**Background**

Owners of small gardens want the lawn kept short without pushing a mower or burying a boundary wire. They need a robotic lawn mower that finds its way with a camera, for lawns of up to 600 m². We mould and assemble garden appliances, and buy in motors, cells and electronic components.

**Goals**

- Mow 600 m² within a day, recharging by itself.
- Cut 180 mm wide and 20 to 60 mm high. The owner sets the height without tools.
- Run 2 hours on a charge, at 18 V nominal and 90 W at most.
- Climb a 35% slope.
- Notice by touch an obstacle ahead that the camera has missed, at a push of less than 30 N.
- Go home when it rains, and keep out of areas that the owner closes off with magnetic strips.
- Let the owner change the blades with one hand tool.

**Constraints**

- Outside size at most 640 x 430 x 290 mm; mass at most 10.5 kg, so that one person can carry it.
- Protection IP44. It lives outdoors from spring to autumn.
- The blades stop within 2 s when the stop control is pressed or either end is lifted, as the safety standard for robotic mowers (IEC 60335-2-107) asks.
- It drives forwards into our present charging station, whose two sprung contacts stand 122 mm apart and touch 165 mm above the ground. The station gives 21 V and 2.5 A.
- 30,000 a year, at a factory cost of about €220.
- The tool budget allows side slides in one injection mould only. Assembly is by hand, with power screwdrivers.

---

## What 600 m² and a 35% slope ask for

Wheels of 210 mm at 30 rpm give 0.33 m/s. Times 0.18 m, that is 214 m²/h. With 30% overlap the lawn takes 600 / (0.7 x 214) = 4 h, so two charges and one recharge of about 2 h (4.4 Ah at 2.5 A, plus the taper).

I plan with 9.3 kg, an estimate until the first build. The load cases:

- **Slope:** 9.3 x 9.81 x sin 19.3° = 30 N, or 1.6 N m per driven wheel.
- **Kerb:** about two thirds of the weight rests on the driven wheels, 30 N each. I take five times that, 150 N.
- **Docking:** both drives stalled at peak torque push with at most 2 x 4.5 / 0.105 = 86 N; the wheels may slip sooner.

## Where the wheels, the cutter and the water go

| Choice | Taken | Rejected | Why it loses |
|---|---|---|---|
| Drive | two rear wheels, one caster | four driven wheels | two more gearmotors weigh 1.2 kg, all that the mass limit leaves, before their wheels and housings |
| Height setting | dial and cam, less than one turn | electric lift | a motor, driver and cable for something set a few times a season; the cost aim decides |
| | | screw spindle | at 5 mm a turn, eight turns for 40 mm |
| Cutter motor | rises with the disc | fixed, with a sliding shaft | its seal would have to run at 2,900 rpm and slide 40 mm |
| Blades | three, swinging | one rigid bar | a bar can't fold back from a stone |
| Dry room | one tub and lid | a box for each board | each cable between two boxes would need two glands |
| Camera | two lenses 64 mm apart | one lens | it can't measure distance while standing still |

The blade tips stay 100 mm inside the bumper's sides. The lenses look out 214 mm above the ground, under a hood that reaches 26 mm beyond their window.

## Two drives on the slope

Each wheel has a bought 42 mm gearmotor, 169:1, rated 2.2 N m with a 4.5 N m peak. The slope takes 1.6 N m. The remaining 0.6 N m per wheel covers 12 N of rolling resistance, 13% of the weight; long wet grass uphill will draw on the peak. With two thirds of the weight on the driven wheels, grip needs a friction of about 0.35 / 0.67 = 0.52.

The wheel's middle lies 29 mm outside the gearbox face, so the kerb case puts 150 x 0.029 = 4.4 N m on the shaft at that face. The gearmotor's supplier must confirm that its bearings take this.

## A cutter that rises 40 mm and stays sealed

Blade corners at 90 mm radius sweep 180 mm. At 2,900 rpm the rated 0.16 N m is 49 W. A blade of 2.6 g, centred 72 mm out, pulls on its pivot with 17 N.

The motor stands in a cup that slides on two 8 mm rods. A four-fold rubber bellows closes the gap between cup and tub. The cup's follower rides on a cam that rises 50 mm per turn, so 288° gives 40 mm in nine settings.

That ramp, 18° steep, doesn't lock. The cutter weighs about 10 N and turns the cam back with 10 x 0.05 / (2π) = 0.08 N m. A sprung ball holds 0.18 N m even without friction. The price is a stiff click when raising the cutter, an estimated 0.75 N m.

## Keeping rain out of one large room

Foam 4.5 mm thick between tub and lid is squeezed to 3 mm by 14 screws. O-rings, lip seals and gaskets close most of the other openings, and a membrane lets the body breathe. Rain that passes the dial drains to the nose; rain that passes the stop button drains to the tail. The keypad board and the camera have gasketed rooms of their own.

## Stopping the blades whatever the processor does

Magnets hold on two switches under the stop button and two at the caster. If any one opens, the enable line falls and a relay shorts the blade motor's windings. When the nose is lifted, the caster drops 12 mm and takes its magnet away.

The rear axle has no such switch. A lift by the tail is noticed only by the tilt sensor and the wheels' current, through software. This saves a sprung axle, and it is the weakest point of the safety concept. Before release the axle must be sprung after all, so that it drops when the tail is lifted and opens two more switches in the enable line. Its drives pass through the tub's walls, so their fixed gaskets must give way to seals that follow the drop; this costs weight and money. The length of the drop, the axle's guides and springs, and those seals have still to be worked out.

## Touching what the camera missed

The bumper leads the shell by 6.5 mm and has a 6 mm stroke. Its two springs of 0.87 N/mm are preloaded by 8 mm. The switch trips after 3.4 mm at the latest, at 2 x 0.87 x 11.4 = 20 N plus friction. It senses pushes from the front only.

## Pieces, materials and processes

| Pieces | Material | Process, and what it asks |
|---|---|---|
| Tub, cup, guard, hatch, wheels | PP-GF30 | injection moulding; drafted walls. The tub takes the one set of slides, for its side and front ports |
| Shell, top panel, trims, arches, dial, stop button, hub caps | ASA, for the sun | injection moulding, straight draw |
| Bumper, caster halves | PP | injection moulding; the bumper's slots are 1.5 mm wider than the tub's posts, for shrinkage |
| Motor housings, height guide, disc, stop yoke | PA6-GF30 | injection moulding |
| Cam | acetal | injection moulding; the ramp is the top edge of a wall |
| Bezel; window and contact holders | PC-ABS; PC | injection moulding |
| Tyres | TPE | moulded over the wheels |
| Bellows; flat gaskets | EPDM; foam | pressed; die-cut |
| Seal between tub and lid | foam | moulded in a press |
| Blades | stainless 420 | blanked, hardened, ground |
| Blade screws; caster stem | stainless 304 | cold headed, with a locking patch on the thread; bent |
| Camera bracket; contacts | aluminium; brass | stamped |
| Blade hub | aluminium 6061 | turned |

Bought parts include the gearmotors, the blade motor, an 18 V 4.4 Ah pack, the stereo camera, the bushes, the guide rods and the sealed sockets.

## Cables that let the cover lift

Most leads end on the main board at the rear. The blade motor's lead has a slack loop for the 40 mm stroke. Those of keypad, stop board and camera let the cover rise 150 mm. The charging leads part at a sealed plug outside the front wall, so the cover comes right off once the other three are unplugged.

## Assembly and service

1. Bushes, rods, bellows and sockets go into the tub, then the wheel drives.
2. Cam, cutter and height guide follow, then caster and boards.
3. The cover is built up on a second bench, plugged in and screwed on from below.
4. Bumper, guard, disc, wheels and battery come next, and the blades last.

The owner reaches the blades from below. The pack lies behind a hatch with six screws.

## Check against the brief

- **600 m² in a day:** about 6 h by calculation; to be tested.
- **Cut:** met, 180 mm wide and 20 to 60 mm high, set by hand.
- **2 hours:** to be tested. 79 Wh allows an average of 40 W.
- **18 V:** met, with five cells in series.
- **90 W:** missed by the ratings until the controller limits the motors. Motors and vision add up to 84 W by their ratings, which leaves little for losses, and the blade motor's 50 W is shaft power. At about 80% efficiency it draws 50 / 0.8 = 62.5 W, which would make 96 W in all, and its 5.5 A peak would be 99 W by itself. So the controller must hold the blade motor to 62.5 W, and slow the wheels in heavy grass and on steep slopes so that both drives together stay within 17.5 W. That makes 80 W for the motors and leaves 90 - 80 = 10 W for vision (4 W), boards and losses.
- **35% slope:** the slope alone takes 1.6 of 2.2 N m, which leaves 12 N for rolling resistance; whether grass asks for more is to be tested, and so is the grip. At 30 rpm, 2.2 N m on both wheels is 14 W at the shafts; with the losses of motors and gears that passes the 17.5 W limit, so the mower climbs below full speed.
- **Touch below 30 N:** 20 N from the springs; friction to be tested. Side contact isn't sensed.
- **Rain and magnetic strips:** two electrodes and two magnetometers are provided; to be tested.
- **Blade change:** met for the tool, a 3 mm hexagon key. The screws are to carry a locking patch. Thread locker would have to be renewed at each change, and if the owner forgot, a blade could fly off. A patch wears with use too, so each set of blades brings three new screws, and the manual tells the owner to throw the old ones away.
- **Size:** met, 570 x 390 x 260 mm over bumper, tyres and stop button, of 640 x 430 x 290 mm allowed.
- **Mass:** not shown. The estimate is 9.3 kg without the sprung axle, which may add 1.2 kg at most; its weight has to be worked out, and the whole weighed.
- **IP44:** to be tested.
- **Blade stop in 2 s:** estimated 1.2 s; to be tested. The tail lift depends on software, so that part is missed until the axle is sprung.
- **Station:** contacts met, 122 mm apart, with bare metal at 165 mm; homing to be tested.
- **30,000 a year by hand assembly:** tooled pieces and screwed sub-assemblies suit it; the line's pace is to be tested.
- **Slides:** met, in the tub's mould only.
- **€220:** not shown; pieces, bought parts and assembly have still to be costed. The hand dial, the single caster, the front-only bumper and the slide-free moulds serve it; the sprung axle counts against it.

Three changes named above aren't in the model yet: it still has the unsprung rear axle with fixed gaskets and no lift switches, thread locker on the blade screws instead of the patch, and no power limits for the motors.

design.py (build123d, millimetres) builds the pieces and their assembly, and ends with product, the parts list, where each made piece names the folder of its shop programs. Its other words: bodies: what moves as one, the first standing still; joins: how the copies of a body hold; joints: a tree, each at 0 in the pose drawn; holds_by: the pair that keeps a setting, or hand, or load; lifted: off the floor for this move; stops: copies that meet at the end of a range; followers: pushed along until they touch; rolls: how it runs on the floor; springs: their two ends; cables: drawn only; order: each copy with the way it comes from, and how far; show: about six seconds of the product at work; along: threaded on before the wire is fixed; slings: cloth or cord fast to two bodies; in_place: wound, tied or threaded where it sits; yearly: how many are made in a year; spec: the ratings, loads, sizes and flows of such a product; turn: leaves its place by turning; drives: what moves each axis; tools: tool points with their payload. Part 1 of 4:

FILE: design.py
"""Wire-free camera lawn mower, 570 x 390 x 260, cutting 180 wide and 20 to 60 high. The origin lies on the ground under the rear axle; the nose points to -y.
The heights of the pieces count from the chassis' datum, which lies RIDE above the ground."""

import math
from functools import cache

from build123d import *


# ---- Mouldings and their screws
WALL = 3
DRAFT = 1
PIN_DRAFT = 0.6
SHUT_OFF = 3  # lean of the edges along which the halves of a mould shut on each other
SEAM = 0.3  # gap between two covers
FILLET, SMALL_FILLET = 1.5, 1  # where two walls meet; the small one on thin walls, and where another piece comes close
SLOT_PLAY = 1  # the second of two seats for a pair of pins is so much longer than wide, for the scatter of their distance
TINY, TINY_PILOT = 2.2, 1.7  # thread-forming screws of the sensor board
SMALL, SMALL_PILOT, SMALL_CLEAR, SMALL_BOSS = 2.9, 2.3, 3.3, 6.4  # thread-forming screws of covers and boards
LARGE, LARGE_PILOT, LARGE_CLEAR, LARGE_BOSS = 3.9, 3.1, 4.4, 8.4  # thread-forming screws of the chassis
M4_CLEAR, M5_CLEAR = 4.5, 5.5
BOARD = 1.6

# ---- Axes
RIDE = 4
WHEEL_R, WHEEL_W, WHEEL_X = 105, 40, 175
AXLE_Z = WHEEL_R - RIDE
CASTER_Y, CASTER_TRAIL, CASTER_R, CASTER_W, CASTER_DROP = -355, 22, 40, 58, 12
CASTER_Z = CASTER_R - RIDE
CUTTER_Y = -150
CUT_HEIGHT, CUT_TRAVEL, CUT_SET = 40, 20, -5  # the middle setting, the way up and down from it, and how far from it the cutter is set
DIAL_Y, DIAL_TURN, DIAL_STEPS = -238, 144, 9
DIAL_STEP, DIAL_SET = 2 * DIAL_TURN / (DIAL_STEPS - 1), CUT_SET * DIAL_TURN / CUT_TRAVEL
BUMP_TRAVEL, STOP_TRAVEL = 6, 4

# ---- Upper shell
NOSE_Y = -465
NOSE_ARCS = [(292, 17.5), (75, 50), (400, 64), (138, 90)]  # radius, and heading at its end, from the tip round to the side
SKIRT_Z, SKIRT_INSET, SKIRT_TAPER, APRON_REAR = 99.5, 1.5, 4.5, -114  # the skirt's sides close in toward the wheels by that angle
SKIRT_SETBACK = BUMP_TRAVEL - 1  # with the inset, the bumper leads the shell by more than its whole stroke
DECK = {  # contour lines of the nose deck: height, then the right half from the tip to the wheel
    127: [(0, -465), (51, -461), (99, -447), (134, -418), (167, -371), (191, -309), (191, -217), (182, -100)],
    131: [(0, -458), (50, -454), (95, -441), (128, -413), (160, -367), (184, -307), (183.5, -217), (174.5, -100)],
    141: [(0, -442), (48, -439), (88, -427), (116, -398), (143, -355), (166, -299), (167, -219), (161, -100)],
    152: [(0, -425), (45, -423), (82, -412), (103, -387), (120, -350), (134, -298), (138, -220), (136, -100)],
    164: [(0, -409), (43, -408), (77, -401), (97, -381), (105, -345), (105, -296), (103, -220), (102, -100)],
    178: [(0, -395), (41, -395), (72, -391), (91, -376), (92, -341), (88, -294), (84, -220), (80, -100)],
    188: [(0, -384), (39, -384), (67, -381), (83, -369), (83, -339), (80, -293), (76, -220), (72, -100)]}
WAY_LEAN = 10  # of the ends of the skirt's rear wall, beside the tub
BROW_R = 2.5  # blend between skirt and deck
DECK_DROP = 0.7  # share of the wall by which the deck's inner face lies lower
LEDGE = [(100, -382, -0.3), (107, -382.5, 1.2), (119, -373.5, 1.8), (147, -337, 1.8), (168.5, -302.5, 1.5), (173.5, -276, -0.3)]  # raised round the tip of each trim: x, y, height
BODY_X, BODY_FRONT, BODY_REAR = 109, -390, 88
BODY = [(BODY_X, BODY_FRONT, 50), (BODY_X, BODY_REAR, 35)]  # plan of the sealed body: corners and their radii
RIM_Z, SEAL_GAP, SEAL_T, SEAL_LIP = 138, 3, 4.5, 3
HUMP = [  # y; half width and height of the ledge that carries the top panel; half width and height of the foot of the shoulder
    (-395, 93, 191, 108, 130), (-375, 91.5, 198, 109, 130), (-335, 88, 211, 116, 150), (-280, 84, 225, 116, 168), (-220, 81, 233.5, 116, 182),
    (-160, 78.5, 237.5, 116, 198), (-100, 77, 239.5, 116, 208), (-20, 76.5, 239, 116, 213), (25, 76, 237, 116, 210), (60, 76, 227, 116, 200), (92, 76, 197, 116, 174)]
TRAY_Z, TRAY = 218, [(72.5, -300, 4), (72.5, -138, 4)]  # catches the rain that passes the dial, and drains into the camera's recess
SHELF_Z, SHELF = 235, [(70.5, -146, 2), (70.5, -14, 2)]  # floor of the keypad's dry room
SHELF_WINDOW = (54, 34, 4, -36.5, -91)  # the keypad's leads are plugged through it from inside
PIT, GUTTER = [(76.5, -22.5, 3), (72.5, 8, 40), (72.5, 56, 8)], [(10, 48, 2), (10, 100, 2)]  # under the stop button, and its drain to the tail
BAY_Z, BAY_SILL, BAY = 177, 2.2, [(88.5, -410, 2), (88.5, -366, 4), (66, -336, 6), (66, -291, 4)]  # the camera's recess; its sill and sides are thinner where they cross the lid's wall
NOTCH_Z, NOTCH, NOTCH_FLARE = 171, [(8.5, -410, 2), (8.5, -384, 3)], 38  # notch that drains the camera's recess
COVER_SCREWS = [(30, -399), (118, -330), (118, -230), (118, -132), (118, -62), (118, 50), (45, 97)]  # right side
COVER_BOSS_TOP, COVER_SLOT = 154, (4.8, 6)  # the slots take up what the two mouldings differ by
COVER_PEG, COVER_PEG_D = (0, 97), 4.6  # clocks the cover, whose pilot is the boss round the cam's journal
CAMERA_LEAD_X = 48.5
COVER_GROMMET = (CAMERA_LEAD_X, -310, BAY_Z)
GROMMET_D = 12
SEALING_WASHER, SQUEEZED = (2.8, 6, 1), 0.8  # under the heads of the screws that pass through the lid
STOP_GLAND, DIAL_GLAND, COLLAR_TOP = 2, 2.6, 225.5  # depths of the O-rings' seats; top of the collar under the dial
SPRUE_BOSS = (0, -165, 241)

# ---- Top panel, trims and arches
HOOD = [  # y; height of the crease; half width and height of the lower edge
    (-416, 232.5, 94, 187), (-375, 235.5, 91, 200), (-335, 238, 87.5, 213), (-280, 241.5, 83.5, 227), (-220, 244, 80.5, 235.5),
    (-160, 245.5, 78, 239.5), (-100, 246, 76.5, 241.5), (-21, 244.5, 76, 241)]
HOOD_X, HOOD_CROWN, HOOD_LIP, HOOD_BLEND = 71, 3, 1.7, 3
VISOR = [(-412, 240), (-412.2, 231), (-375, 199), (-375, 170), (-430, 170), (-430, 240)]  # cut away in front of the camera: y, z
HOOD_SEAT = 231
HOOD_SCREWS = [(54, -272, HOOD_SEAT), (46, -123, SHELF_Z), (46, -35, SHELF_Z)]  # and the height of each seat; the rear two lie inside the keypad's gasket
KEYPAD_SEAL, KEYPAD_SEAL_W, KEYPAD_SEAL_T, KEYPAD_SEAL_GAP = [(69, -135, 6), (69, -24, 6)], 5, 3, 2  # closed-cell EPDM, free and squeezed
SEAL_RIB = 1.8  # presses the gaskets of keypad and camera
DIAL_R, DIAL_DISH_R, DIAL_FACE_Z = 35.5, 41.5, 240
DIAL_WELL_Z, DIAL_FLANGE = 233, (DIAL_R + 2.6, 230.3, 232.5)  # the flange is caught under the top panel's well
GRIP_W, GRIP_TOP, GRIP_HALF = 11, 254.5, (22, 34.2)  # half length at its top and at its foot
PANEL_Z, PANEL = 245.5, [(48, -119, 5), (48, -48, 5)]
KEYS, KEY_D = [(x, -64) for x in (-33, -11, 11, 33)], 14  # the film flexes over these holes
LAMPS = [(x, -100) for x in (-20, 0, 20)]
RAIN_AT, RAIN_Z, RAIN_D, RAIN_GAP = (-61, -101), 243, 14, 6
TRIM = [  # inner edge, crease and outer edge of the band, from the tail round to the tip
    (73, 74, 222, 81, 74, 221, 98, 74, 210), (73, 55, 235.5, 81, 55, 234.5, 98, 55, 224), (73, 25, 244, 81, 25, 242.5, 98, 25, 232.5), (74, -3, 245.5, 81.5, -3, 244.5, 99, -3, 234.5),
    (77.3, -26, 243.5, 82.5, -26, 244, 101, -26, 233.5), (80, -110, 241.5, 85.5, -110, 242.5, 110, -110, 222), (83.5, -190, 234.5, 92, -190, 232, 119, -190, 204),
    (88, -265, 223, 99.5, -256, 217.5, 127, -243, 184.5), (91.3, -310, 213, 104, -296, 204, 131, -270, 174.5), (94.5, -348, 198.5, 107, -328, 189.5, 132.5, -283, 170),
    (98.5, -372, 180, 109.5, -349, 177, 134, -289, 168), (106, -379, 163, 114, -354, 168, 136, -291, 166.5), (117, -371, 154.5, 122, -348, 162.5, 139, -290, 165),
    (145, -335, 148.5, 143, -320, 156, 147, -282, 161), (166, -301, 145, 161, -295, 151, 155, -272, 156.5), (170.5, -276, 145, 166, -273, 149, 160, -259, 153.5)]
TRIM_T, TRIM_BLEND = 3.4, 6  # the thickness is measured upright
WING = [  # y; top and foot of the wall under the band; crease and edge of the wing
    (-293, 133, 166.6, 135, 165, 149, 155.9, 164, 146.9), (-286, 133.6, 167.4, 134.6, 165.3, 149, 157.2, 166, 146.4), (-276, 132.2, 170.8, 133.3, 164, 151, 156.6, 168, 145.6),
    (-262, 130.4, 175.8, 131.8, 163, 153, 156, 169, 145.5), (-240, 127.1, 184, 129.2, 163, 152, 156.5, 167, 146), (-215, 123.2, 193.8, 126, 163.5, 150.5, 157, 165, 146.8),
    (-190, 119.5, 202.4, 122.8, 164, 149, 157.5, 163, 147.5), (-145, 114.3, 213.6, 118, 165, 146, 158.5, 159.5, 149), (-112, 110.7, 220.1, 115, 165.5, 144, 159.5, 157, 150)]
TRIM_SCREWS = [(88, 0, 223), (95, -190, 205), (144, -230, 143)]  # and the height of each seat
ARCH = [  # angle from the top toward the tail; radius and x of the crest; radius of the outer edge
    (-76, 128, 128, 122), (-60, 129, 126, 123), (-40, 131, 118, 124.5), (-20, 132, 112, 125.5), (0, 132, 109.5, 126), (20, 131, 110, 125), (36, 128, 112, 123), (54, 123, 114, 119.5)]
ARCH_X, ARCH_Z, ARCH_LIP_R, ARCH_INNER_X, ARCH_BLEND = 157, 105, 111, 97, 4
PYLON_Z, PYLON_X, PYLON_Y, PYLON_LIP = 208, 145, (-52, 40), 14  # a hollow bracket of the shell carries each arch, outside the seal
ARCH_SCREWS = [(x, y, PYLON_Z) for x in (118, 135) for y in (-40, 28)]  # 160 N on each outer one when the mower is snatched up by one arch

# ---- Stop button
STOP = [(-22, 249.5, 253, 244.5), (5, 248, 255.5, 244.5), (28, 245, 255, 242), (45, 239.5, 249, 237), (56, 233, 239.5, 230.5)]  # y; height of the pad at its side and in the middle, and of the rim
STOP_RIM, STOP_RIM_FALL = [(75.3, -19.8, 1.5), (71.5, 8, 40), (71.5, 54.8, 7)], 3.5  # the rim carries on the top panel's crown and chamfer
STOP_PAD, STOP_PAD_Z, STOP_PAD_SLOPE = [(46, -18.4, 8), (68.5, -13.5, 8), (67.5, 70, 30)], 247, 25
STOP_POST, STOP_POST_D, STOP_POST_L, STOP_POST_TOP = (45, 14), 8, 70, 249
STOP_GUIDE, STOP_SPRING_TOP = (190, 226), 241  # greased, and so long that a blow on a corner doesn't cock the button
STOP_BOARD_Z, STOP_BOARD, STOP_BORE = STOP_GUIDE[0] - BOARD, [(63.5, -8, 2), (63.5, 24, 2)], STOP_POST_D + 0.6  # the board also shuts the O-rings in their seats
STOP_SCREWS, STOP_PLUG = [(58, STOP_POST[1])], (0, -2)
YOKE_W, YOKE_T, YOKE_SLEEVE_D = 16, 2, 12.4
STOP_MAGNET = (15, STOP_POST[1], STOP_BOARD_Z - 4.2)  # each holds its switch on with 93 mT, and lets go at 21 when the button is down
YOKE_Z = STOP_MAGNET[2] - YOKE_T

# ---- Camera and charging contacts
LENS_X, LENS_Z, LENS_RING_D = 32, 210.3, 21.4
LENS_SPIGOT = 1.4  # of each ring; shorter than the bezel is thick, which leaves room for the stub of its gate
WINDOW_W, WINDOW_H, WINDOW_Y, WINDOW_RIM, WINDOW_T = 117.5, 32, -386, 1.2, 1.6
WINDOW_GATE = (5, 0.7)  # pocket in the bezel for the stub of the window's gate: diameter and depth
BEZEL_Y, BEZEL_T = -375, 2
LENS_SEAL = (13.5, 22, 3)  # hugs the barrel behind the bezel
BEZEL = [(87.9, -32.9), (87.9, -12.5), (69.4, 21.7), (35, 24.1)]  # right half, about the lens axis
BEZEL_SCREWS = [(-70, 8.2), (70, 8.2), (0, -21)]
BEZEL_DISH = (0, -23.2, 11)  # round the middle screw: x, height and diameter
BEZEL_SEAT = 2.5  # depth of the screws' recesses
BRACKET_Y, BRACKET_T, BRACKET_R, BRACKET_FOOT = -354, 2, 2, 32
BRACKET = [(58, -24), (76, -6), (76, 11), (70, 21.5)]  # right half, about the lens axis
BRACKET_SCREWS = [(-25, -336), (25, -336)]
CAMERA_BOX, CAMERA_SEAL_W = [(59.2, -16.2, 4), (59.2, 19, 4)], 4  # a collar of the bezel, shut by a gasket on the bracket
MODULE_X, MODULE_GAP = 15, 5
VISION, VISION_GAP, VISION_SCREWS = [(45, -12.8, 2), (45, 15.6, 2)], 4, [(30, 11)]
VISION_Y = BRACKET_Y - VISION_GAP - BOARD  # its front face
STANDOFF = (4.2, BRACKET_T + VISION_GAP, 4.6)  # diameter, length and depth of its thread
PROCESSOR = (17, 17, 1.5)
CONTACT_X, CONTACT_Y, CONTACT_T = 61, -416, 2
CONTACT = [(-11, 143, 1), (-11, 153, 2), (6, 175, 3), (11, 175, 2), (11, 129, 1), (2, 129, 1), (2, 143, 1)]  # y, z and corner radius
CONTACT_EYE = (6.5, 134, 2.4)
HOLDER_W, HOLDER_L, HOLDER_TOP, HOLDER_SEAT, HOLDER_EAR = 11.4, 31, (146.5, 169.5), 143, (11.5, 4)
HOLDER_ROOF, HOLDER_SLOPE = 3.2, (HOLDER_TOP[1] - HOLDER_TOP[0]) / HOLDER_L  # the roof's thickness is measured upright
CONTACT_KEYS = [(y, (sum(HOLDER_TOP) - HOLDER_ROOF) / 2 + y * HOLDER_SLOPE, 2) for y in (-6, 0, 6)]  # the holder's roof is moulded through these holes

# ---- Bumper
BUMPER_Z, BUMPER_FACE_Z, BUMPER_TOP, BUMPER_SLOPE, BUMPER_REAR = 51, 82, 98, 13, -122
GROOVE_PITCH, GROOVE_W = 3.9, 1.5
TAB_W, TAB_Y = 22, NOSE_Y + 8
BUMPER_DECK, BUMPER_PLAY = 89.8, 0.2
POST_Z = BUMPER_DECK - WALL - BUMPER_PLAY
BUMPER_OPENING = [(56, -404, 30), (56, -285, 10), (76, -264, 10), (76, -236, 10), (124, -188, 10), (124, -100, 2)]
BUMPER_POSTS, POST_D = [(88, -348), (92, -250)], 9
BUMPER_FLOAT = 1.5  # the slots are so much wider than the posts: the bumper shrinks and swells more than the tub
BUMPER_SPRING, BUMPER_SPRING_D, BUMPER_SPRING_L = (92, -322, 85.5), 8, 30  # its front end
SPRING_CATCH, SPRING_BLADE = 1, (3, 6)  # shoulders hold each spring that much longer than fitted, until a ramped blade of the tub takes it over
BUMPER_MAGNET, BUMPER_SWITCH = (70, -327), 9  # lies captive under the tub, that far ahead of its switch: 2 mT at rest, sure to trip after 3.4 of the stroke, 18 mT pushed in

# ---- Chassis
TUB_WALL, FLOOR_Z, SUMP_Z, SUMP_FRONT, FLANGE_T, FLANGE_W = 3.5, 90, 55, -47, 3.5, 4
TUB_FILLET = TUB_WALL / 2
RIB, FLOOR_RIB_X, CROSS_RIBS = 2.2, 76, (-280, -215, CUTTER_Y, -76)
WELL_R, WELL_Z, WELL_HOLE_R = 57, 112, 42.5
BATTERY, BATTERY_Y, BATTERY_SOCKET, BATTERY_PLUG = (96, 39, 68), 47, 8, (11.9, 5.5, 13)
HATCH, HATCH_SCREWS = (132, 71), [(x, BATTERY_Y + side * y) for x, y in ((-57, 16), (0, 28.2), (57, 16)) for side in (-1, 1)]
GASKET_T, GASKET_GAP = 2, 1.3  # closed-cell EPDM, free and squeezed
GASKET_SINK = (GASKET_T - GASKET_GAP) / 2
MAIN, MAIN_Y, MAIN_Z = [(88, -76, 3), (88, 44, 3)], -8, 141  # outline, and the place of its controller
MAIN_SCREWS = [(66, -53), (40, 38)]
SENSOR_Y, SENSOR_Z, SENSOR_SCREWS, STRIP_SENSOR = -326, 97, [(20, -322), (56, -322)], (73, -367)
SENSOR = [(64, -338, 2), (64, -372, 2), (82, -372, 2), (82, -314, 2)]  # its two arms hold the strip sensors away from the magnets
KEYPAD_Z, KEYPAD = 238.6, [(50, -118, 2), (50, -46, 2)]
KEYPAD_SCREWS = [(44, -113), (44, -52)]
SENSOR_PLUG, KEYPAD_PLUG, RAIN_PLUG, VISION_PLUG = (-38, -322), (-32, -100), (-42, -86), (38.5, 0)
CHARGE_Z, CHARGE_D, CHARGE_PLUG, CORE_D, CORE_X = 118, 12, (14.5, 28), 2.2, 1.25  # sealed socket in the front wall, its plug, and their two leads
BREATHER_AT, BREATHER_D, USB_AT, USB_D = (-38, -298), 12, (38, -298), 20
SWITCH_AT, SWITCH_D, SWITCH_L, SWITCH_TURN = (-84, 48), 20, 30, 90  # main switch, under the tail

# ---- Wheel drives
LUGS, TREAD_R, BLOCK_R, RIM_R = 24, 97.5, 100, 91
POD, POD_FLANGE, POD_X, POD_SCREWS = (53, 52), (78, 54), 149, (32, 17)
GEAR_D, GEAR_L, GEAR_PCD, GEAR_SPIGOT, DRIVE_MOTOR_L, GEAR_RATIO = 42, 52, 35, 25, 42, 169
AXLE_D, AXLE_HEX, AXLE_HEX_X, AXLE_END_X = 12, 10, 157, 178
LIP_SEAL = (12, 20, 4)
BONDED_SEAL = (4.1, 7.2, 1)  # under each M4 head that faces the wet; its rubber lip is drawn flush with the steel ring
CAP_R, CAP_FLOOR, CAP_HOOK_R, WHEEL_FACE, SPOKES = 29.5, 6, 24, 17, 6
CAP_TOP, CAP_BARB = WHEEL_FACE + 1, CAP_FLOOR - 3.1
CAP_GAP = 0.8  # round the hub cap, which its hooks centre: room for the stub of its gate

# ---- Caster
STEM_D, STEM_BEND, STEM_LEG_X, STEM_RUN_Z, STEM_TOP, STEM_END_X = 10, 15, 41, 80, 154, -28
CASTER_SHOULDER, CASTER_HUB = 16, 21
BUSH_D, BUSH_L, BUSH_FLANGE, TOWER, TOWER_R = 13, 16, (16, 1.5), (105, 135), 10.5  # a bush reaches further into the tower than the caster drops
LIFT_MAGNET = (STEM_D + 0.1, 20, 4)  # gives its switch 14 mT, and under 1 when the caster has dropped

# ---- Cutter and its height setting
BLADE, BLADE_HOLE, BLADE_HOLE_D, BLADE_PIVOT_R, BLADE_BEVEL, BLADE_LAND = (35, 18, 0.6), 9.5, 6.3, 64, 20, 0.05
INSERT_HOLE, INSERT_KNURL = 5.6, 6.3  # of a heat-set insert M4 x 8
PIVOT_D, PIVOT_L, PIVOT_HEAD, PIVOT_THREAD = 6, 1.2, (10, 2.6), 7
BLADE_Z = CUT_HEIGHT - RIDE
DISC_R, DISC_Z, DISC_CROWN_Z, DISC_PCD = 80, BLADE_Z + PIVOT_L, 49, 26
HUB_D, HUB_FLANGE, HUB_NECK_D, HUB_L, HUB_PILOT_D, HUB_SET_Z = 36, 6, 18, 14, 14, 10
BLADE_MOTOR, BLADE_MOTOR_PCD, BLADE_MOTOR_SPIGOT, BLADE_SHAFT_D = (52, 62), 38, 22, 8
CUP_R, CUP_Z, CUP_TOP, GUARD_SCREW_R = 39, 66.5, 179.5, 33.5
GUARD_R, GUARD_Z, GUARD_SKIRT_Z = 99, 55, BLADE_Z - 4
ROD_R, ROD_ANGLES, ROD_D, ROD_L, ROD_Z, ROD_BOSS_TOP = 52, (-38, 218), 8, 90, 114, 120  # greased; halfway between motor and follower, so that the cup doesn't cock
RODS = [polar(ROD_R, angle) for angle in ROD_ANGLES]
EAR_Z, ROD_BORE = ROD_BOSS_TOP + CUT_TRAVEL + 0.5, ROD_D + 0.3
FOLLOWER_T, FOLLOWER_Z = 3.4, 150
CAM_Z, CAM_R, RAMP_R, RAMP_W, CAM_PIN_D, CAM_JOURNAL_D, CAM_HEX, CAM_HEX_Z, CAM_TOP = 117, 35, 24, 2.6, 14, 16, 11, 226, 236
CAM_PLAY = 0.6  # under the guide's roof; the cutter's weight keeps the cam on its seat
LEAD = 360 * CUT_TRAVEL / DIAL_TURN
DETENT_R, DETENT_BALL, DETENT_HOLE, DETENT_SEAT = 30.5, 6, 4, FLOOR_Z + TUB_WALL
DETENT_Z = CAM_Z - math.sqrt(DETENT_BALL**2 - DETENT_HOLE**2) / 2
DRUM_Z, DRUM_TOP, DRUM_R, DRUM_NOSE_R = 104, CUP_TOP + CUT_TRAVEL + 0.5, 66, 44
JOURNAL_BOSS_D, JOURNAL_BOSS_H = CAM_JOURNAL_D + 5.4, 12
DRUM_SCREWS = [(50, -252), (62, -104)]
DRUM_CABLE = (0, -126)


# ---- Shapes that many pieces share
UP = (Align.CENTER, Align.CENTER, Align.MIN)
DOWN = (Align.CENTER, Align.CENTER, Align.MAX)
CUT = Mode.SUBTRACT


def lean(depth, draft=DRAFT):
    return abs(depth) * math.tan(math.radians(draft))


def polar(radius, angle):
    return radius * math.cos(math.radians(angle)), radius * math.sin(math.radians(angle))


def both(places):
    """Places on the right side, followed by their mirror images."""
    return [*places, *((-x, *rest) for x, *rest in reversed(places))]


def oblong(width, length, radius, x=0, y=0):
    return [(x + i * width / 2, y + k * length / 2, radius) for i, k in ((1, -1), (1, 1), (-1, 1), (-1, -1))]


def outline(corners, z=0, inset=0):
    """A closed line through corners (x, y, radius), counterclockwise, moved inward by inset."""
    points, arcs = [Vector(x, y, z) for x, y, _ in corners], []
    for k, point in enumerate(points):
        come, go = (point - points[k - 1]).normalized(), (points[(k + 1) % len(points)] - point).normalized()
        turn = math.atan2(come.cross(go).Z, come.dot(go))
        left = Vector(0, 0, 1).cross(come + go).normalized()
        point, radius = point + left * (inset / math.cos(turn / 2)), math.copysign(corners[k][2], turn) - inset
        radius = math.copysign(max(radius * math.copysign(1, turn), 0.3), turn)
        reach = radius * math.tan(turn / 2)
        arcs.append((point - come * reach, point + left * (radius / math.cos(turn / 2) - radius), point + go * reach))
    return Wire([edge for k, arc in enumerate(arcs) for edge in (Edge.make_line(arcs[k - 1][2], arc[0]), Edge.make_three_point_arc(*arc))])


def block(corners, z0, z1, inset=0, draft=DRAFT):
    """A body on that plan, which narrows from z0 toward z1 by its draft."""
    return Solid.make_loft([outline(corners, z0, inset), outline(corners, z1, inset + lean(z1 - z0, draft))], ruled=True)


def pin(x, y, z0, z1, d, draft=PIN_DRAFT):
    """A boss or hole that is d across at z0, and narrows toward z1 by its draft."""
    base = Plane((x, y, z0), z_dir=(0, 0, z1 - z0))
    return Solid.make_cone(d / 2, d / 2 - lean(z1 - z0, draft), abs(z1 - z0), base) if draft else Solid.make_cylinder(d / 2, abs(z1 - z0), base)


def pilot(x, y, z0, z1, d):
    """A cored hole for a thread-forming screw, with its lead-in."""
    return pin(x, y, z0, z1, d, PIN_DRAFT * (abs(z1 - z0) > 12)).fuse(pin(x, y, z0, z0 + math.copysign(0.6, z1 - z0), d + 0.8, 40))


def rib(a, b, z0, z1, t, draft=PIN_DRAFT):
    """A rib from a to b, t thick at z0, that thins toward z1."""
    frame = Plane(Vector(*a) * 0.5 + Vector(*b) * 0.5, x_dir=Vector(*b) - Vector(*a), z_dir=(0, 0, 1))
    ends = [Pos(0, 0, z) * Wire.make_rect(math.dist(a, b) - 2 * less, t - 2 * less) for z, less in ((z0, 0), (z1, lean(z1 - z0, draft)))]
    return frame * Solid.make_loft(ends, ruled=True)


def frame(corners, z0, z1, t, inset=0):
    """A wall on that plan, t thick at its edge z0, that thickens toward its root z1."""
    return block(corners, z0, z1, inset, -PIN_DRAFT).cut(block(corners, z0, z1, inset + t, PIN_DRAFT))


def level_edges(body, z):
    return [edge for edge in body.edges() if all(abs((edge @ t).Z - z) < 1e-3 for t in (0, 0.4, 1))]


def blunted(corners, wall):
    """The plan with its corners so round that they keep a fillet a wall further in."""
    return [(x, y, max(radius, wall + 2 * SMALL_FILLET)) for x, y, radius in corners]


def creases(body, z=math.inf):
    """The edges under that height at which two faces meet at an angle."""
    normals = {}
    for face in body.faces():
        for edge in face.edges():
            normals.setdefault(edge, []).append(face.normal_at(edge @ 0.5))
    return [edge for edge, (a, *b) in normals.items() if b and a.get_angle(b[0]) > 30 and (edge @ 0.5).Z < z - 1e-3]


def eased(body, z, radius=FILLET):
    """The body with its edges at that height rounded; cut out of a piece, it leaves a fillet between the walls."""
    return body.fillet(radius, level_edges(body, z))


def slotted(x, y, z0, z1, d):
    """A seat for the second pin of a pair: d wide, and longer along x."""
    with BuildSketch(Plane.XY.offset(z0), mode=Mode.PRIVATE) as plan:
        with Locations((x, y)):
            SlotOverall(d + SLOT_PLAY, d)
    return Solid.extrude(plan.sketch.face(), (0, 0, z1 - z0))


def hexagon(flats, z0, z1, draft=0):
    ends = [Wire.make_polygon([(*polar((flats - 2 * lean(z - z0, draft)) / math.sqrt(3), 60 * k), z) for k in range(6)]) for z in (z0, z1)]
    return Solid.make_loft(ends, ruled=True) if draft else Solid.extrude(Face(ends[0]), (0, 0, z1 - z0))


def turned(profile):
    """A section (radius, z) turned about the z axis."""
    return Solid.revolve(Face(Wire.make_polygon([(r, 0, z) for r, z in profile])), 360, Axis.Z)


def across(profile, half):
    """A section (y, z) drawn out to each side."""
    return Solid.extrude(Face(Wire.make_polygon([(-half, y, z) for y, z in profile])), (2 * half, 0, 0))


def height(body, x, y):
    """Of the body's upper face at that place."""
    return body.find_intersection_points(Axis((x, y, 300), (0, 0, -1)))[0][0].Z


def hanging_boss(body, x, y, z, d):
    """A boss that is d across at z, and ends in the skin of the body above it."""
    point, normal = body.find_intersection_points(Axis((x, y, 300), (0, 0, -1)))[0]
    return pin(x, y, z, z + 40, d, -PIN_DRAFT).split(Plane(point - normal * 1.2, z_dir=normal), Keep.BOTTOM)


def spaced(rows, count):
    """Rows at even steps, on curves through the given rows that never overshoot them."""
    steps = [math.dist(a, b) for a, b in zip(rows, rows[1:])]
    rates = [[(v - u) / h for u, v in zip(a, b)] for a, b, h in zip(rows, rows[1:], steps)]
    slopes = [rates[0], *([2 * p * q / (p + q) if p * q > 0 else 0 for p, q in zip(a, b)] for a, b in zip(rates, rates[1:])), rates[-1]]
    even = []
    for i in range(count):
        s, k = i * sum(steps) / (count - 1), 0
        while k < len(steps) - 1 and s > steps[k]:
            s, k = s - steps[k], k + 1
        t, h = s / steps[k], steps[k]
        even.append([(1 + 2 * t) * (1 - t) ** 2 * a + t * (1 - t) ** 2 * h * p + t * t * (3 - 2 * t) * b + t * t * (t - 1) * h * q
                     for a, b, p, q in zip(rows[k], rows[k + 1], slopes[k], slopes[k + 1])])
    return even


def flowing(rows, section, count=20):
    """A smooth body through the section of each row."""
    return Solid.make_loft([section(*row) for row in spaced(rows, count)])


def lengthwise(body):
    return [edge for edge in body.edges() if edge.length > 200]


def crowned(y, right, top):
    """A section across the mower: its right half from below up to the crease, an arc over the middle, and the mirror image."""
    points = [(x, y, z) for x, z in both(right)]
    n = len(right)
    return Wire([Edge.make_three_point_arc(p, (0, y, top), q) if k == n - 1 else Edge.make_line(p, q) for k, (p, q) in enumerate(zip(points, points[1:] + points[:1]))])


def nose_arcs(taper=0):
    """Centre, radius, first and last heading of each arc of the nose's right half."""
    arcs, point, heading = [], Vector(0, NOSE_Y), 0
    for radius, end in (*NOSE_ARCS[:-1], (NOSE_ARCS[-1][0], NOSE_ARCS[-1][1] + taper)):
        centre = point - Vector(*polar(radius, heading - 90))
        arcs.append((centre, radius, heading, end))
        point, heading = centre + Vector(*polar(radius, end - 90)), end
    return arcs


def nose(z, inset, rear, taper=0):
    """The plan of skirt and bumper."""
    right = [[centre + Vector(*polar(radius - inset, a - 90), z) for a in (first, (first + last) / 2, last)] for centre, radius, first, last in nose_arcs(taper)]
    left = [[Vector(-p.X, p.Y, z) for p in reversed(arc)] for arc in reversed(right)]
    arcs = [*left[:-1], [left[-1][0], right[0][0], right[0][2]], *right[1:]]
    x = arcs[-1][2].X - lean(rear - arcs[-1][2].Y, taper)
    tail = [arcs[-1][2], Vector(x, rear, z), Vector(-x, rear, z), arcs[0][0]]
    return Wire([*(Edge.make_three_point_arc(*arc) for arc in arcs), *(Edge.make_line(p, q) for p, q in zip(tail, tail[1:]))])


def nose_body(levels, taper=0):
    """A body on the nose's plan through levels (z, inset, y of its rear face)."""
    return Solid.make_loft([nose(*level, taper) for level in levels], ruled=True)


# ---- The skin; each body can be had a wall further in (or, if negative, a seam further out)
@cache
def deck(wall=0):
    first = both(DECK[131][:0:-1])
    first = [*first[:7], DECK[131][0], *first[7:]]
    runs = [sum(math.dist(p, q) for p, q in zip(first[:k], first[1:k + 1])) for k in range(len(first))]

    def contour(z, *flat):
        half = list(zip(flat[::2], flat[1::2]))
        points = [Vector(x, y, z - DECK_DROP * wall) for x, y in (*half[:0:-1], half[0], *((-x, y) for x, y in half[1:]))]
        inward = [(points[min(k + 1, len(points) - 1)] - points[max(k - 1, 0)]).normalized().cross(Vector(0, 0, 1)) for k in range(len(points))]
        points = [p + way * (0.6 * wall) for p, way in zip(points, inward)]
        points[0].Y = points[-1].Y = half[-1][1]
        return Wire([Edge.make_spline(points, parameters=runs), Edge.make_line(points[-1], points[0])])

    return flowing([(z, *(v for point in half for v in point)) for z, half in DECK.items()], contour, 10)


@cache
def apron(wall=0):
    """The nose deck with the skirt round it."""
    top, rear = max(DECK) + 5, APRON_REAR - SKIRT_SETBACK - wall
    foot = [(SKIRT_Z - 1, SKIRT_INSET + wall, rear)] if wall else [(SKIRT_Z, SKIRT_INSET + 1, rear - 1), (SKIRT_Z + 1.5, SKIRT_INSET, rear)]
    skirt = nose_body([*foot, (top, SKIRT_INSET + wall + lean(top - SKIRT_Z, 1.5), rear - lean(top - SKIRT_Z))], SKIRT_TAPER).translate((0, SKIRT_SETBACK, 0))
    above = Solid.make_box(500, 500, 100, Plane((-250, -500, min(DECK) + 1 - DECK_DROP * wall)))
    body = skirt.cut(above.cut(deck(wall))).clean().solid()
    brow = [edge for edge in max(body.faces().filter_by(GeomType.BSPLINE), key=lambda face: face.area).edges() if edge.bounding_box().max.Z < RIM_Z]
    return body.fillet(FILLET if wall else BROW_R, brow)


def ledge():
    """The lip of the nose deck round the right trim's tip."""
    rows = spaced(LEDGE, 14)

    def section(k):
        x, y, rise = rows[k]
        out = (Vector(rows[min(k + 1, len(rows) - 1)][:2]) - Vector(rows[max(k - 1, 0)][:2])).normalized().cross(Vector(0, 0, 1))
        points = [(Vector(x, y) + out * reach, up) for reach, up in ((-1.2, -1), (0, rise), (1.4, rise), (7, -1))]
        return Wire.make_polygon([(p.X, p.Y, height(deck(), p.X, p.Y) + up) for p, up in points])

    return Solid.make_loft([section(k) for k in range(len(rows))])


@cache
def hump(wall=0):
    def section(y, x, z, foot_x, foot_z):
        fall = math.atan2(z - foot_z, foot_x - x)
        drop = wall * (1 + 0.3 * max(y - 25, 0) / 67)
        right = [(foot_x - wall * math.sin(fall) + 1, 120), (foot_x - wall * math.sin(fall), foot_z - drop * math.cos(fall)), (x - wall * math.tan(fall / 2), z - drop)]
        return Wire.make_polygon([(u, y, v) for u, v in both(right)])

    body = flowing(HUMP, section, 24)
    return body.fillet(FILLET, [edge for edge in lengthwise(body) if edge.bounding_box().max.Z > TRAY_Z]) if wall > 0 else body


@cache
def dome(wall=0):
    """The lid of the sealed body."""
    return block(both(BODY), RIM_Z + SEAL_GAP - bool(wall), 250, wall).intersect(hump(wall)).solid()


@cache
def hood_body(wall=0):
    def section(y, z, x, edge):
        right = [(x - 1.05 * wall + 0.1, edge - HOOD_LIP - bool(wall)), *([] if wall else [(x, edge)]), (HOOD_X - 0.35 * wall, z - wall)]
        if wall:
            right.insert(1, (x - 1.05 * wall, edge - HOOD_LIP + 0.3))
        return crowned(y + bool(wall) * (y + 220) / 200, right, z + HOOD_CROWN - wall)

    body = flowing(HOOD, section, 16)
    return body if wall else body.fillet(HOOD_BLEND, [edge for edge in lengthwise(body) if abs(abs(edge.center().X) - HOOD_X) < 1])


@cache
def arch_body(wall=0):
    def section(angle, crest_r, crest_x, edge_r):
        angle += bool(wall) * (angle + 11) / 65
        rise = 1.2 * math.cos(math.radians(angle))  # the side leans in toward the top
        side = [(ARCH_X + 1 - rise * r / edge_r - wall, r) for r in (ARCH_LIP_R - bool(wall), edge_r - 2.5 - 0.6 * wall)]
        inner = crest_r - (crest_x - ARCH_INNER_X) * 7 / (crest_x - 100)
        points = [*side, (ARCH_X - 3.5 - 0.4 * wall, edge_r + 0.6 - wall), (crest_x + 0.3 * wall, crest_r - wall), (ARCH_INNER_X - bool(wall), inner - 1.2 * wall - bool(wall)), (ARCH_INNER_X + 0.3 - bool(wall), ARCH_LIP_R - bool(wall))]
        return Wire.make_polygon([(x, polar(r, angle)[1], ARCH_Z + polar(r, angle)[0]) for x, r in points])

    body = flowing(ARCH, section, 14)
    return body if wall else body.fillet(ARCH_BLEND, [edge for edge in lengthwise(body) if edge.center().Z > ARCH_Z + ARCH_LIP_R + 5 and edge.center().X > ARCH_INNER_X + 5])


# ---- Covers
def make_shell():
    wall_z, seats, under_tray = RIM_Z + SEAL_GAP, both(TRIM_SCREWS), TRAY_Z - WALL
    hollows = [*((plan, TRAY_Z, 260, DRAFT) for plan in (TRAY, PIT, GUTTER)), (SHELF, SHELF_Z, 260, DRAFT), (BAY, BAY_Z, 260, DRAFT), (NOTCH, NOTCH_Z, BAY_Z + 1, NOTCH_FLARE)]
    recess = lambda plan, z, top, draft, wall: block(both(plan), z - wall, top, -min(wall, BAY_SILL if plan is BAY else WALL) * (1 - draft / 60), -draft)
    recesses = lambda wall: [*(eased(recess(*hollow, wall), hollow[1] - wall, SMALL_FILLET + min(wall, BAY_SILL)) for hollow in hollows[:-1]), recess(*hollows[-1], wall)]
    wells = [pin(x, y, z - WALL, z + 40, SMALL_BOSS + 4.6, -DRAFT) for x, y, z in seats]
    ears = [(x + side * HOLDER_EAR[0], CONTACT_Y + HOLDER_EAR[1]) for x in (-CONTACT_X, CONTACT_X) for side in (-1, 1)]
    inner_wall = block(both(BODY), wall_z, PYLON_Z, 1.2, -PIN_DRAFT)  # its outer face where the core forms it
    pylon_plan = both([(PYLON_X, y, 6) for y in PYLON_Y])
    pylon_pockets = block(pylon_plan, wall_z, PYLON_Z - WALL, WALL).cut(inner_wall).solids()
    with BuildPart() as room:  # inside the seal
        add([apron(WALL), hump(WALL)])
        add(block(both(BODY), wall_z - 1, 250, WALL), mode=Mode.INTERSECT)
        add(recesses(WALL), mode=CUT)
        fillet([edge for edge in creases(room.part) if edge.length > 100 and round(edge.center().Z, 3) in (SHELF_Z - WALL, under_tray)], FILLET)
        fillet([edge for edge in creases(room.part) if edge.length > 25 and round(edge.center().Z, 3) == BAY_Z - WALL], SMALL_FILLET)
        add(wells, mode=CUT)
        add([pin(x, y, BAY_Z - 10, BAY_Z, SMALL_BOSS, -PIN_DRAFT) for x, y in BRACKET_SCREWS], mode=CUT)
    with BuildPart() as eaves:  # under the nose deck, outside the seal
        add(apron(WALL))
        add(inner_wall, mode=CUT)
        fillet([edge for edge in creases(eaves.part) if edge.bounding_box().max.Z > wall_z + 5 and edge.length > 50], SMALL_FILLET)
        add([recesses(WALL)[-1], block(oblong(2 * BAY[0][0] + 2 * WALL, 30, 2, 0, BODY_FRONT), BAY_Z - BAY_SILL, 200, 0, -DRAFT), *wells], mode=CUT)
        add([pin(x, y, RIM_Z, 190, LARGE_BOSS, -PIN_DRAFT) for x, y in both(COVER_SCREWS) if y < APRON_REAR], mode=CUT)
        add([pin(x, y, HOLDER_SEAT, 190, SMALL_BOSS, -PIN_DRAFT) for x, y in ears], mode=CUT)
    with BuildPart() as pylons:
        add(block(pylon_plan, wall_z, PYLON_Z))
        rake = [(BODY_X + 3, wall_z), (PYLON_X - 9, PYLON_Z - PYLON_LIP), (PYLON_X + 1, PYLON_Z - PYLON_LIP), (PYLON_X + 1, wall_z)]
        add([across(rake, 70).rotate(Axis.Z, angle) for angle in (90, -90)], mode=CUT)
    with BuildPart() as shell:
        add([dome(), pylons.part])
        fillet([edge for edge in creases(shell.part) if 60 < edge.length < 100 and BODY_X - 2 < abs(edge.center().X) < BODY_X and wall_z < edge.center().Z < PYLON_Z + 1], FILLET)  # roots of the pylons
        add(apron())
        fillet([edge for edge in creases(shell.part, BAY_Z) if edge.length > 200 and edge.center().Z > wall_z + 5 and edge.center().Y < APRON_REAR - 50], SMALL_FILLET)  # root of the nose deck, under the trims
        add([ledge(), ledge().mirror(Plane.YZ)])
        add(recesses(0), mode=CUT)
        add([room.part, eaves.part, *(pocket.fillet(FILLET, [edge for edge in creases(pocket) if edge.center().Z > wall_z + 1]) for pocket in pylon_pockets)], mode=CUT)
        add(block(oblong(2 * BODY_X + 6, 20, 1, 0, APRON_REAR), wall_z, SKIRT_Z - 1, -4.2, -WAY_LEAN), mode=CUT)  # way for the tub
        for x, y in [*both(COVER_SCREWS), COVER_PEG]:
            if y > APRON_REAR:
                wall = (math.copysign(BODY_X - 1.5, x), y) if abs(x) > BODY_X else (x, BODY_REAR - 1.5)
                add([*(pin(x, y, wall_z, z, LARGE_BOSS) for z in (RIM_Z, COVER_BOSS_TOP)), rib(wall, (x, y), wall_z, COVER_BOSS_TOP - 1, 3)])
        add(pin(*COVER_PEG, RIM_Z, RIM_Z - FLANGE_T - 4, COVER_PEG_D).intersect(pin(*COVER_PEG, RIM_Z, RIM_Z - FLANGE_T - 4, COVER_PEG_D + 6, 30)).solid())
        add(pin(*COVER_PEG, COVER_BOSS_TOP, RIM_Z + 2, 3.4), mode=CUT)
        add([pilot(x, y, RIM_Z, max(height(deck(), x, y) - 5 if y < APRON_REAR else 0, RIM_Z + 11.5), LARGE_PILOT) for x, y in both(COVER_SCREWS)], mode=CUT)
        add([pin(x, y, z, z + 40, SMALL_BOSS + 0.5, -DRAFT) for x, y, z in seats], mode=CUT)
        add([*(pin(x, y, z - 5, z + 1, SMALL_CLEAR, 0) for x, y, z in seats), *(pin(x, y, z - 5, z + 1, LARGE_CLEAR, 0) for x, y, z in both(ARCH_SCREWS))], mode=CUT)
        # Under the top panel and the stop button: pedestals, bosses of two boards, guides of the stop button, collar of the dial and its pilot
        pedestals, pilot_z = both(HOOD_SCREWS[:1]), DRUM_TOP + WALL + 1
        add([*(pin(x, y, TRAY_Z - 1, z, 12.4, DRAFT) for x, y, z in pedestals), *(pin(x, y, SHELF_Z - 1, z, SMALL_BOSS) for x, y in both(KEYPAD_SCREWS) for z in (KEYPAD_Z, SHELF_Z - 8)),
             *(pin(x, y, TRAY_Z - 1, z, STOP_POST_D + 6.4) for x, y in both([STOP_POST]) for z in STOP_GUIDE), *(pin(x, y, STOP_GUIDE[0], TRAY_Z - 1, SMALL_BOSS, -PIN_DRAFT) for x, y in both(STOP_SCREWS)),
             pin(0, DIAL_Y, TRAY_Z - 1, COLLAR_TOP, CAM_JOURNAL_D + 7), pin(0, DIAL_Y, TRAY_Z - 1, pilot_z, JOURNAL_BOSS_D + 6), pin(*SPRUE_BOSS[:2], TRAY_Z - 1, SPRUE_BOSS[2], 13, DRAFT)])
        add([*(pin(x, y, under_tray - 1, z - WALL, 8, DRAFT) for x, y, z in pedestals), *(pilot(x, y, KEYPAD_Z, KEYPAD_Z - 9.5, SMALL_PILOT) for x, y in both(KEYPAD_SCREWS)),
             *(pin(x, y, STOP_GUIDE[0] - 1, 240, STOP_POST_D + 0.25, -PIN_DRAFT) for x, y in both([STOP_POST])), *(pilot(x, y, STOP_GUIDE[0], under_tray - 2, SMALL_PILOT) for x, y in both(STOP_SCREWS)),
             pin(0, DIAL_Y, under_tray - 1, 230, CAM_JOURNAL_D + 0.8), pin(0, DIAL_Y, pilot_z, under_tray, JOURNAL_BOSS_D + 0.1), pin(0, DIAL_Y, pilot_z, pilot_z + 1.5, JOURNAL_BOSS_D + 2.5, 45),
             pin(*SPRUE_BOSS[:2], under_tray - 1, SPRUE_BOSS[2] - 3, 7, DRAFT)], mode=CUT)
        add([*(pin(x, y, z - 4, z + 1, SMALL_CLEAR, 0) for x, y, z in both(HOOD_SCREWS)), pin(*COVER_GROMMET[:2], BAY_Z - 4, BAY_Z + 1, GROMMET_D, 0), block(oblong(*SHELF_WINDOW), SHELF_Z - 4, SHELF_Z + 1),
             *(pilot(x, y, BAY_Z, BAY_Z - 8.3, SMALL_PILOT) for x, y in BRACKET_SCREWS), *(pilot(x, y, HOLDER_SEAT, max(height(deck(), x, y) - 4.5, HOLDER_SEAT + 8), SMALL_PILOT) for x, y in ears)], mode=CUT)
        add(pin(0, DIAL_Y, COLLAR_TOP - DIAL_GLAND, COLLAR_TOP, CAM_JOURNAL_D + 2.55, 0), mode=CUT)
        add([pin(x, y, STOP_GUIDE[0], STOP_GUIDE[0] + depth, STOP_POST_D + more, slope) for x, y in both([STOP_POST]) for depth, more, slope in ((STOP_GLAND, 2.4, 0), (0.6, 3.1, 40))], mode=CUT)
        add([block(oblong(HOLDER_W + 0.5, HOLDER_L + 0.5, HOLDER_W / 2 - 1, x, CONTACT_Y), 138, 180, 0, PIN_DRAFT) for x in (-CONTACT_X, CONTACT_X)], mode=CUT)
    return shell.part


def make_top_panel():
    electrodes = [(RAIN_AT[0], RAIN_AT[1] + side * RAIN_GAP / 2) for side in (-1, 1)]
    under_skin = hood_body().translate((0, 0, -WALL / 2)).fuse(block(both(KEYPAD_SEAL), SHELF_Z, SHELF_Z + 6))
    with BuildPart() as room:
        add(hood_body(WALL))
        add([block(both(PANEL), PANEL_Z - 2.2, 255, -2, -20), pin(*RAIN_AT, RAIN_Z - 3.5, 255, RAIN_D + 1.5, -10)], mode=CUT)
        add(Pos(0, DIAL_Y) * turned([(0, DIAL_WELL_Z), (DIAL_R + 2.9, DIAL_WELL_Z), (DIAL_R + 3.1, DIAL_FACE_Z - 1.5), (DIAL_DISH_R + 8, 252), (0, 252)]), mode=CUT)
    with BuildPart() as panel:
        add(hood_body())
        add(room.part, mode=CUT)
        add([pin(x, y, z, height(hood_body(), x, y) - 1, SMALL_BOSS, -PIN_DRAFT) for x, y, z in both(HOOD_SCREWS)])
        add(frame(both(KEYPAD_SEAL), SHELF_Z + KEYPAD_SEAL_GAP, 255, SEAL_RIB, (KEYPAD_SEAL_W - SEAL_RIB) / 2).intersect(under_skin).solid())
        add(across(VISOR, 120), mode=CUT)
        add([block(both(PANEL), PANEL_Z, 255, 0, -20), pin(*RAIN_AT, RAIN_Z, 255, RAIN_D - 2, -15)], mode=CUT)
        add(Pos(0, DIAL_Y) * turned([(0, 230), (DIAL_R + 0.6, 230), (DIAL_R + 0.8, DIAL_FACE_Z), (DIAL_DISH_R + 6, 253), (0, 253)]), mode=CUT)
        add([*(pin(x, y, PANEL_Z - 4, PANEL_Z + 1, KEY_D, 0) for x, y in KEYS), *(pin(x, y, PANEL_Z - 4, PANEL_Z + 1, 4, 0) for x, y in LAMPS),
             *(pin(x, y, RAIN_Z - 5, RAIN_Z + 1, 2.2, 0) for x, y in electrodes), *(pilot(x, y, z, z + 9, SMALL_PILOT) for x, y, z in both(HOOD_SCREWS))], mode=CUT)
        for k in range(DIAL_STEPS):  # a tick for each 5 mm of cutting height
            inner, outer = (Vector(0, DIAL_Y) + Vector(*polar(DIAL_DISH_R + r, k * DIAL_STEP - DIAL_TURN - DIAL_SET)) for r in (2, 6.5))
            surface = height(hood_body(), *tuple((inner + outer) * 0.5)[:2])
            add(rib(tuple(inner)[:2], tuple(outer)[:2], surface - 0.5, surface + 2, 1.4, -10), mode=CUT)
    return panel.part


@cache
def trim_band():
    def section(*flat):
        top = [Vector(*flat[k:k + 3]) for k in (0, 3, 6)]
        under = [p - Vector(0, 0, TRIM_T) for p in top]
        return top + under[::-1]

    rails = list(zip(*(section(*row) for row in spaced(TRIM, 60))))
    curves = [Edge.make_spline(list(rail), parameters=list(range(len(rail)))) for rail in rails]
    sides = [Face.make_surface_from_curves(a, b) for a, b in zip(curves, curves[1:] + curves[:1])]
    ends = [Face(Wire.make_polygon([rails[k][end] for k in corners])) for end in (0, -1) for corners in ((0, 1, 4, 5), (1, 2, 3, 4))]
    band = Solid(Shell(sides + ends)).fix()
    return band.fillet(TRIM_BLEND, [min(lengthwise(band), key=lambda edge: edge.distance_to(rails[1][20]))])

@cache
def make_right_trim():
    def wing(y, top_x, top_z, foot_x, foot_z, crease_x, crease_z, edge_x, edge_z):
        return Wire.make_polygon([(x, y, z) for x, z in ((top_x, top_z), (foot_x, foot_z), (crease_x, crease_z), (edge_x, edge_z), (edge_x - 0.3, edge_z - 2.8),
                                                         (crease_x - 0.6, crease_z - 2.7), (foot_x - 2.4, foot_z - 2.4), (top_x - 2.8, top_z + 1.5))])

    with BuildPart() as trim:
        add(flowing(WING, wing, 28))
        add([arch_body(-SEAM), dome(-SEAM), across([(WING[-1][0] - 0.2, 225), (WING[-1][0] - 1.6, 140), (-100, 140), (-100, 225)], 200)], mode=CUT)
        add(trim_band())
        add([hanging_boss(trim.part, *place, SMALL_BOSS) for place in TRIM_SCREWS])
        add([pilot(x, y, z, z + 8.5, SMALL_PILOT) for x, y, z in TRIM_SCREWS], mode=CUT)
    return trim.part


def make_left_trim():
    with BuildPart() as trim:
        add(make_right_trim().mirror(Plane.YZ))
    return trim.part


@cache
def make_right_arch():
    with BuildPart() as arch:
        add(arch_body())
        add([arch_body(WALL), dome(-SEAM), deck(-SEAM)], mode=CUT)
        add([hanging_boss(arch_body(), *place, LARGE_BOSS - 0.4) for place in ARCH_SCREWS])
        add([pilot(x, y, z, height(arch_body(), x, y) - 4, LARGE_PILOT) for x, y, z in ARCH_SCREWS], mode=CUT)
    return arch.part


def make_left_arch():
    with BuildPart() as arch:
        add(make_right_arch().mirror(Plane.YZ))
    return arch.part


def make_stop_button():
    rows, foot, skin = spaced(STOP, 8), TRAY_Z + STOP_TRAVEL, 2.2

    def rim_and_pad(wall):
        pad = Solid.make_loft([crowned(y, [(HOOD_X + 12, foot - 5), (HOOD_X + 11, side - 2 - wall)], top - wall) for y, side, top, _ in rows])
        rim = Solid.make_loft([crowned(y, [(HOOD_X + 7, foot - 4), (HOOD_X + 6, z - STOP_RIM_FALL), *([] if wall else [(HOOD_X, z)])], z + HOOD_CROWN - wall) for y, *_, z in rows])
        sides = block(both(STOP_PAD), foot + 3, STOP_PAD_Z + 9, 1.1 * wall - lean(STOP_PAD_Z - foot - 3, STOP_PAD_SLOPE), STOP_PAD_SLOPE)
        return [rim, pad.intersect(sides).solid()]

    with BuildPart() as room:
        for top, draft in zip(rim_and_pad(skin), (DRAFT, 2 * DRAFT)):
            body = top.intersect(block(blunted(both(STOP_RIM), skin), foot - 1, 262, skin, draft)).solid()
            add(body.fillet(SMALL_FILLET, [edge for edge in creases(body) if edge.bounding_box().min.Z > foot + 4]))
        add([pin(x, y, STOP_SPRING_TOP, 260, 12.6, -PIN_DRAFT) for x, y in both([STOP_POST])], mode=CUT)
    with BuildPart() as button:
        add(rim_and_pad(0))
        add(block(both(STOP_RIM), foot, 262), mode=Mode.INTERSECT)
        add(room.part, mode=CUT)
        add([pin(x, y, STOP_SPRING_TOP, STOP_POST_TOP, STOP_POST_D + 0.26) for x, y in both([STOP_POST])], mode=CUT)
    return button.part


def make_stop_yoke():  # joins the pins inside the sealed body, and carries the magnets; it is pressed on one pin, and has a slot for the other
    floor, (first, second) = STOP_MAGNET[2], both([STOP_POST])
    with BuildPart() as yoke:
        add(block(oblong(2 * STOP_POST[0] + YOKE_W, YOKE_W, YOKE_W / 2 - 1, 0, STOP_POST[1]), YOKE_Z, floor))
        add([*(pin(x, y, floor, STOP_BOARD_Z, YOKE_SLEEVE_D) for x, y in both([STOP_POST])), *(pin(x, y, floor, floor + 2.5, 9.6) for x, y, _ in both([STOP_MAGNET]))])
        add([pin(*first, YOKE_Z, STOP_BOARD_Z, STOP_POST_D - 0.06, 0), pin(*first, STOP_BOARD_Z, STOP_BOARD_Z - 0.6, STOP_POST_D + 0.8, 45), slotted(*second, YOKE_Z, STOP_BOARD_Z, STOP_POST_D + 0.2),
             *(pin(x, y, floor, floor + 3, 6.1, 0) for x, y, _ in both([STOP_MAGNET]))], mode=CUT)
    return yoke.part


def make_dial():
    def grip(wall):
        top, foot = GRIP_HALF[0] - 0.6 * wall, GRIP_HALF[1] - 1.4 * wall
        side = [(foot, DIAL_FACE_Z - 8, 0.5), (foot - 0.3, DIAL_FACE_Z + 1.5, 3), (top + 2, GRIP_TOP - wall, 9)]
        flank = Solid.extrude(Face(Plane.XZ.offset(-10) * outline(both(side))), (0, -20, 0))
        bar = flank.intersect(block(oblong(90, GRIP_W, 1), DIAL_FACE_Z - 5, 260, wall, 2)).solid()
        return bar.fillet(SMALL_FILLET if wall else 1.5, [edge for edge in bar.edges() if abs(edge.center().Y) > 3 and edge.center().Z > DIAL_FACE_Z - 4.9])

    rim, foot, ledge = DIAL_FLANGE
    with BuildPart() as room:
        add([eased(turned([(0, DIAL_FACE_Z - 3.2), (DIAL_R - 8.5, DIAL_FACE_Z - 3.2), (DIAL_R - 2.3, DIAL_FACE_Z - 1.6), (DIAL_R - 2, foot), (0, foot)]), DIAL_FACE_Z - 1.6, SMALL_FILLET), grip(1.9)])
        add(pin(0, 0, CAM_HEX_Z, GRIP_TOP, 17, -DRAFT), mode=CUT)  # hub
    with BuildPart() as dial:
        add(turned([(0, DIAL_FACE_Z - 1), (DIAL_R - 9, DIAL_FACE_Z - 1), (DIAL_R - 3, DIAL_FACE_Z + 1), (DIAL_R - 0.3, DIAL_FACE_Z), (DIAL_R, ledge), (rim - 0.1, ledge), (rim, foot), (0, foot)]))
        fillet(min(level_edges(dial.part, ledge), key=lambda edge: edge.length), SMALL_FILLET)
        add([grip(0), pin(0, 0, CAM_HEX_Z, DIAL_FACE_Z - 3, 17, -DRAFT)])
        fillet([edge for edge in creases(dial.part, DIAL_FACE_Z + 0.5) if edge.length > 5 and abs(abs(edge.center().Y) - GRIP_W / 2) < 0.5], SMALL_FILLET)  # root of the grip
        add(room.part, mode=CUT)
        add([hexagon(CAM_HEX + 0.2, CAM_HEX_Z, CAM_TOP + 0.5, PIN_DRAFT).rotate(Axis.Z, DIAL_SET), pin(0, 0, CAM_HEX_Z, CAM_HEX_Z + 1.2, 13.4, 45), block(oblong(8.6, 6.6, 1.5), CAM_TOP, GRIP_TOP - 2, 0, 2)], mode=CUT)
    return dial.part


def bumper_grooves():
    """Places of the grooves in the bumper's upper slope; x points outward."""
    places, run, done = [], GROOVE_PITCH / 2, 0
    for centre, radius, first, last in nose_arcs():
        length = radius * math.radians(last - first)
        while run < done + length:
            heading = first + math.degrees((run - done) / radius) - 90
            places.append((*(tuple(centre + Vector(*polar(radius, heading)))[:2]), heading))
            run += GROOVE_PITCH
        done += length
    x, y, _ = centre + Vector(radius, 0)
    places += [(x, y + run - done + k * GROOVE_PITCH, 0) for k in range(int((BUMPER_REAR - 8 - y) / GROOVE_PITCH))]
    return [Location((side * x, y, 0), 90 + side * (heading - 90)) for x, y, heading in places for side in (1, -1)]
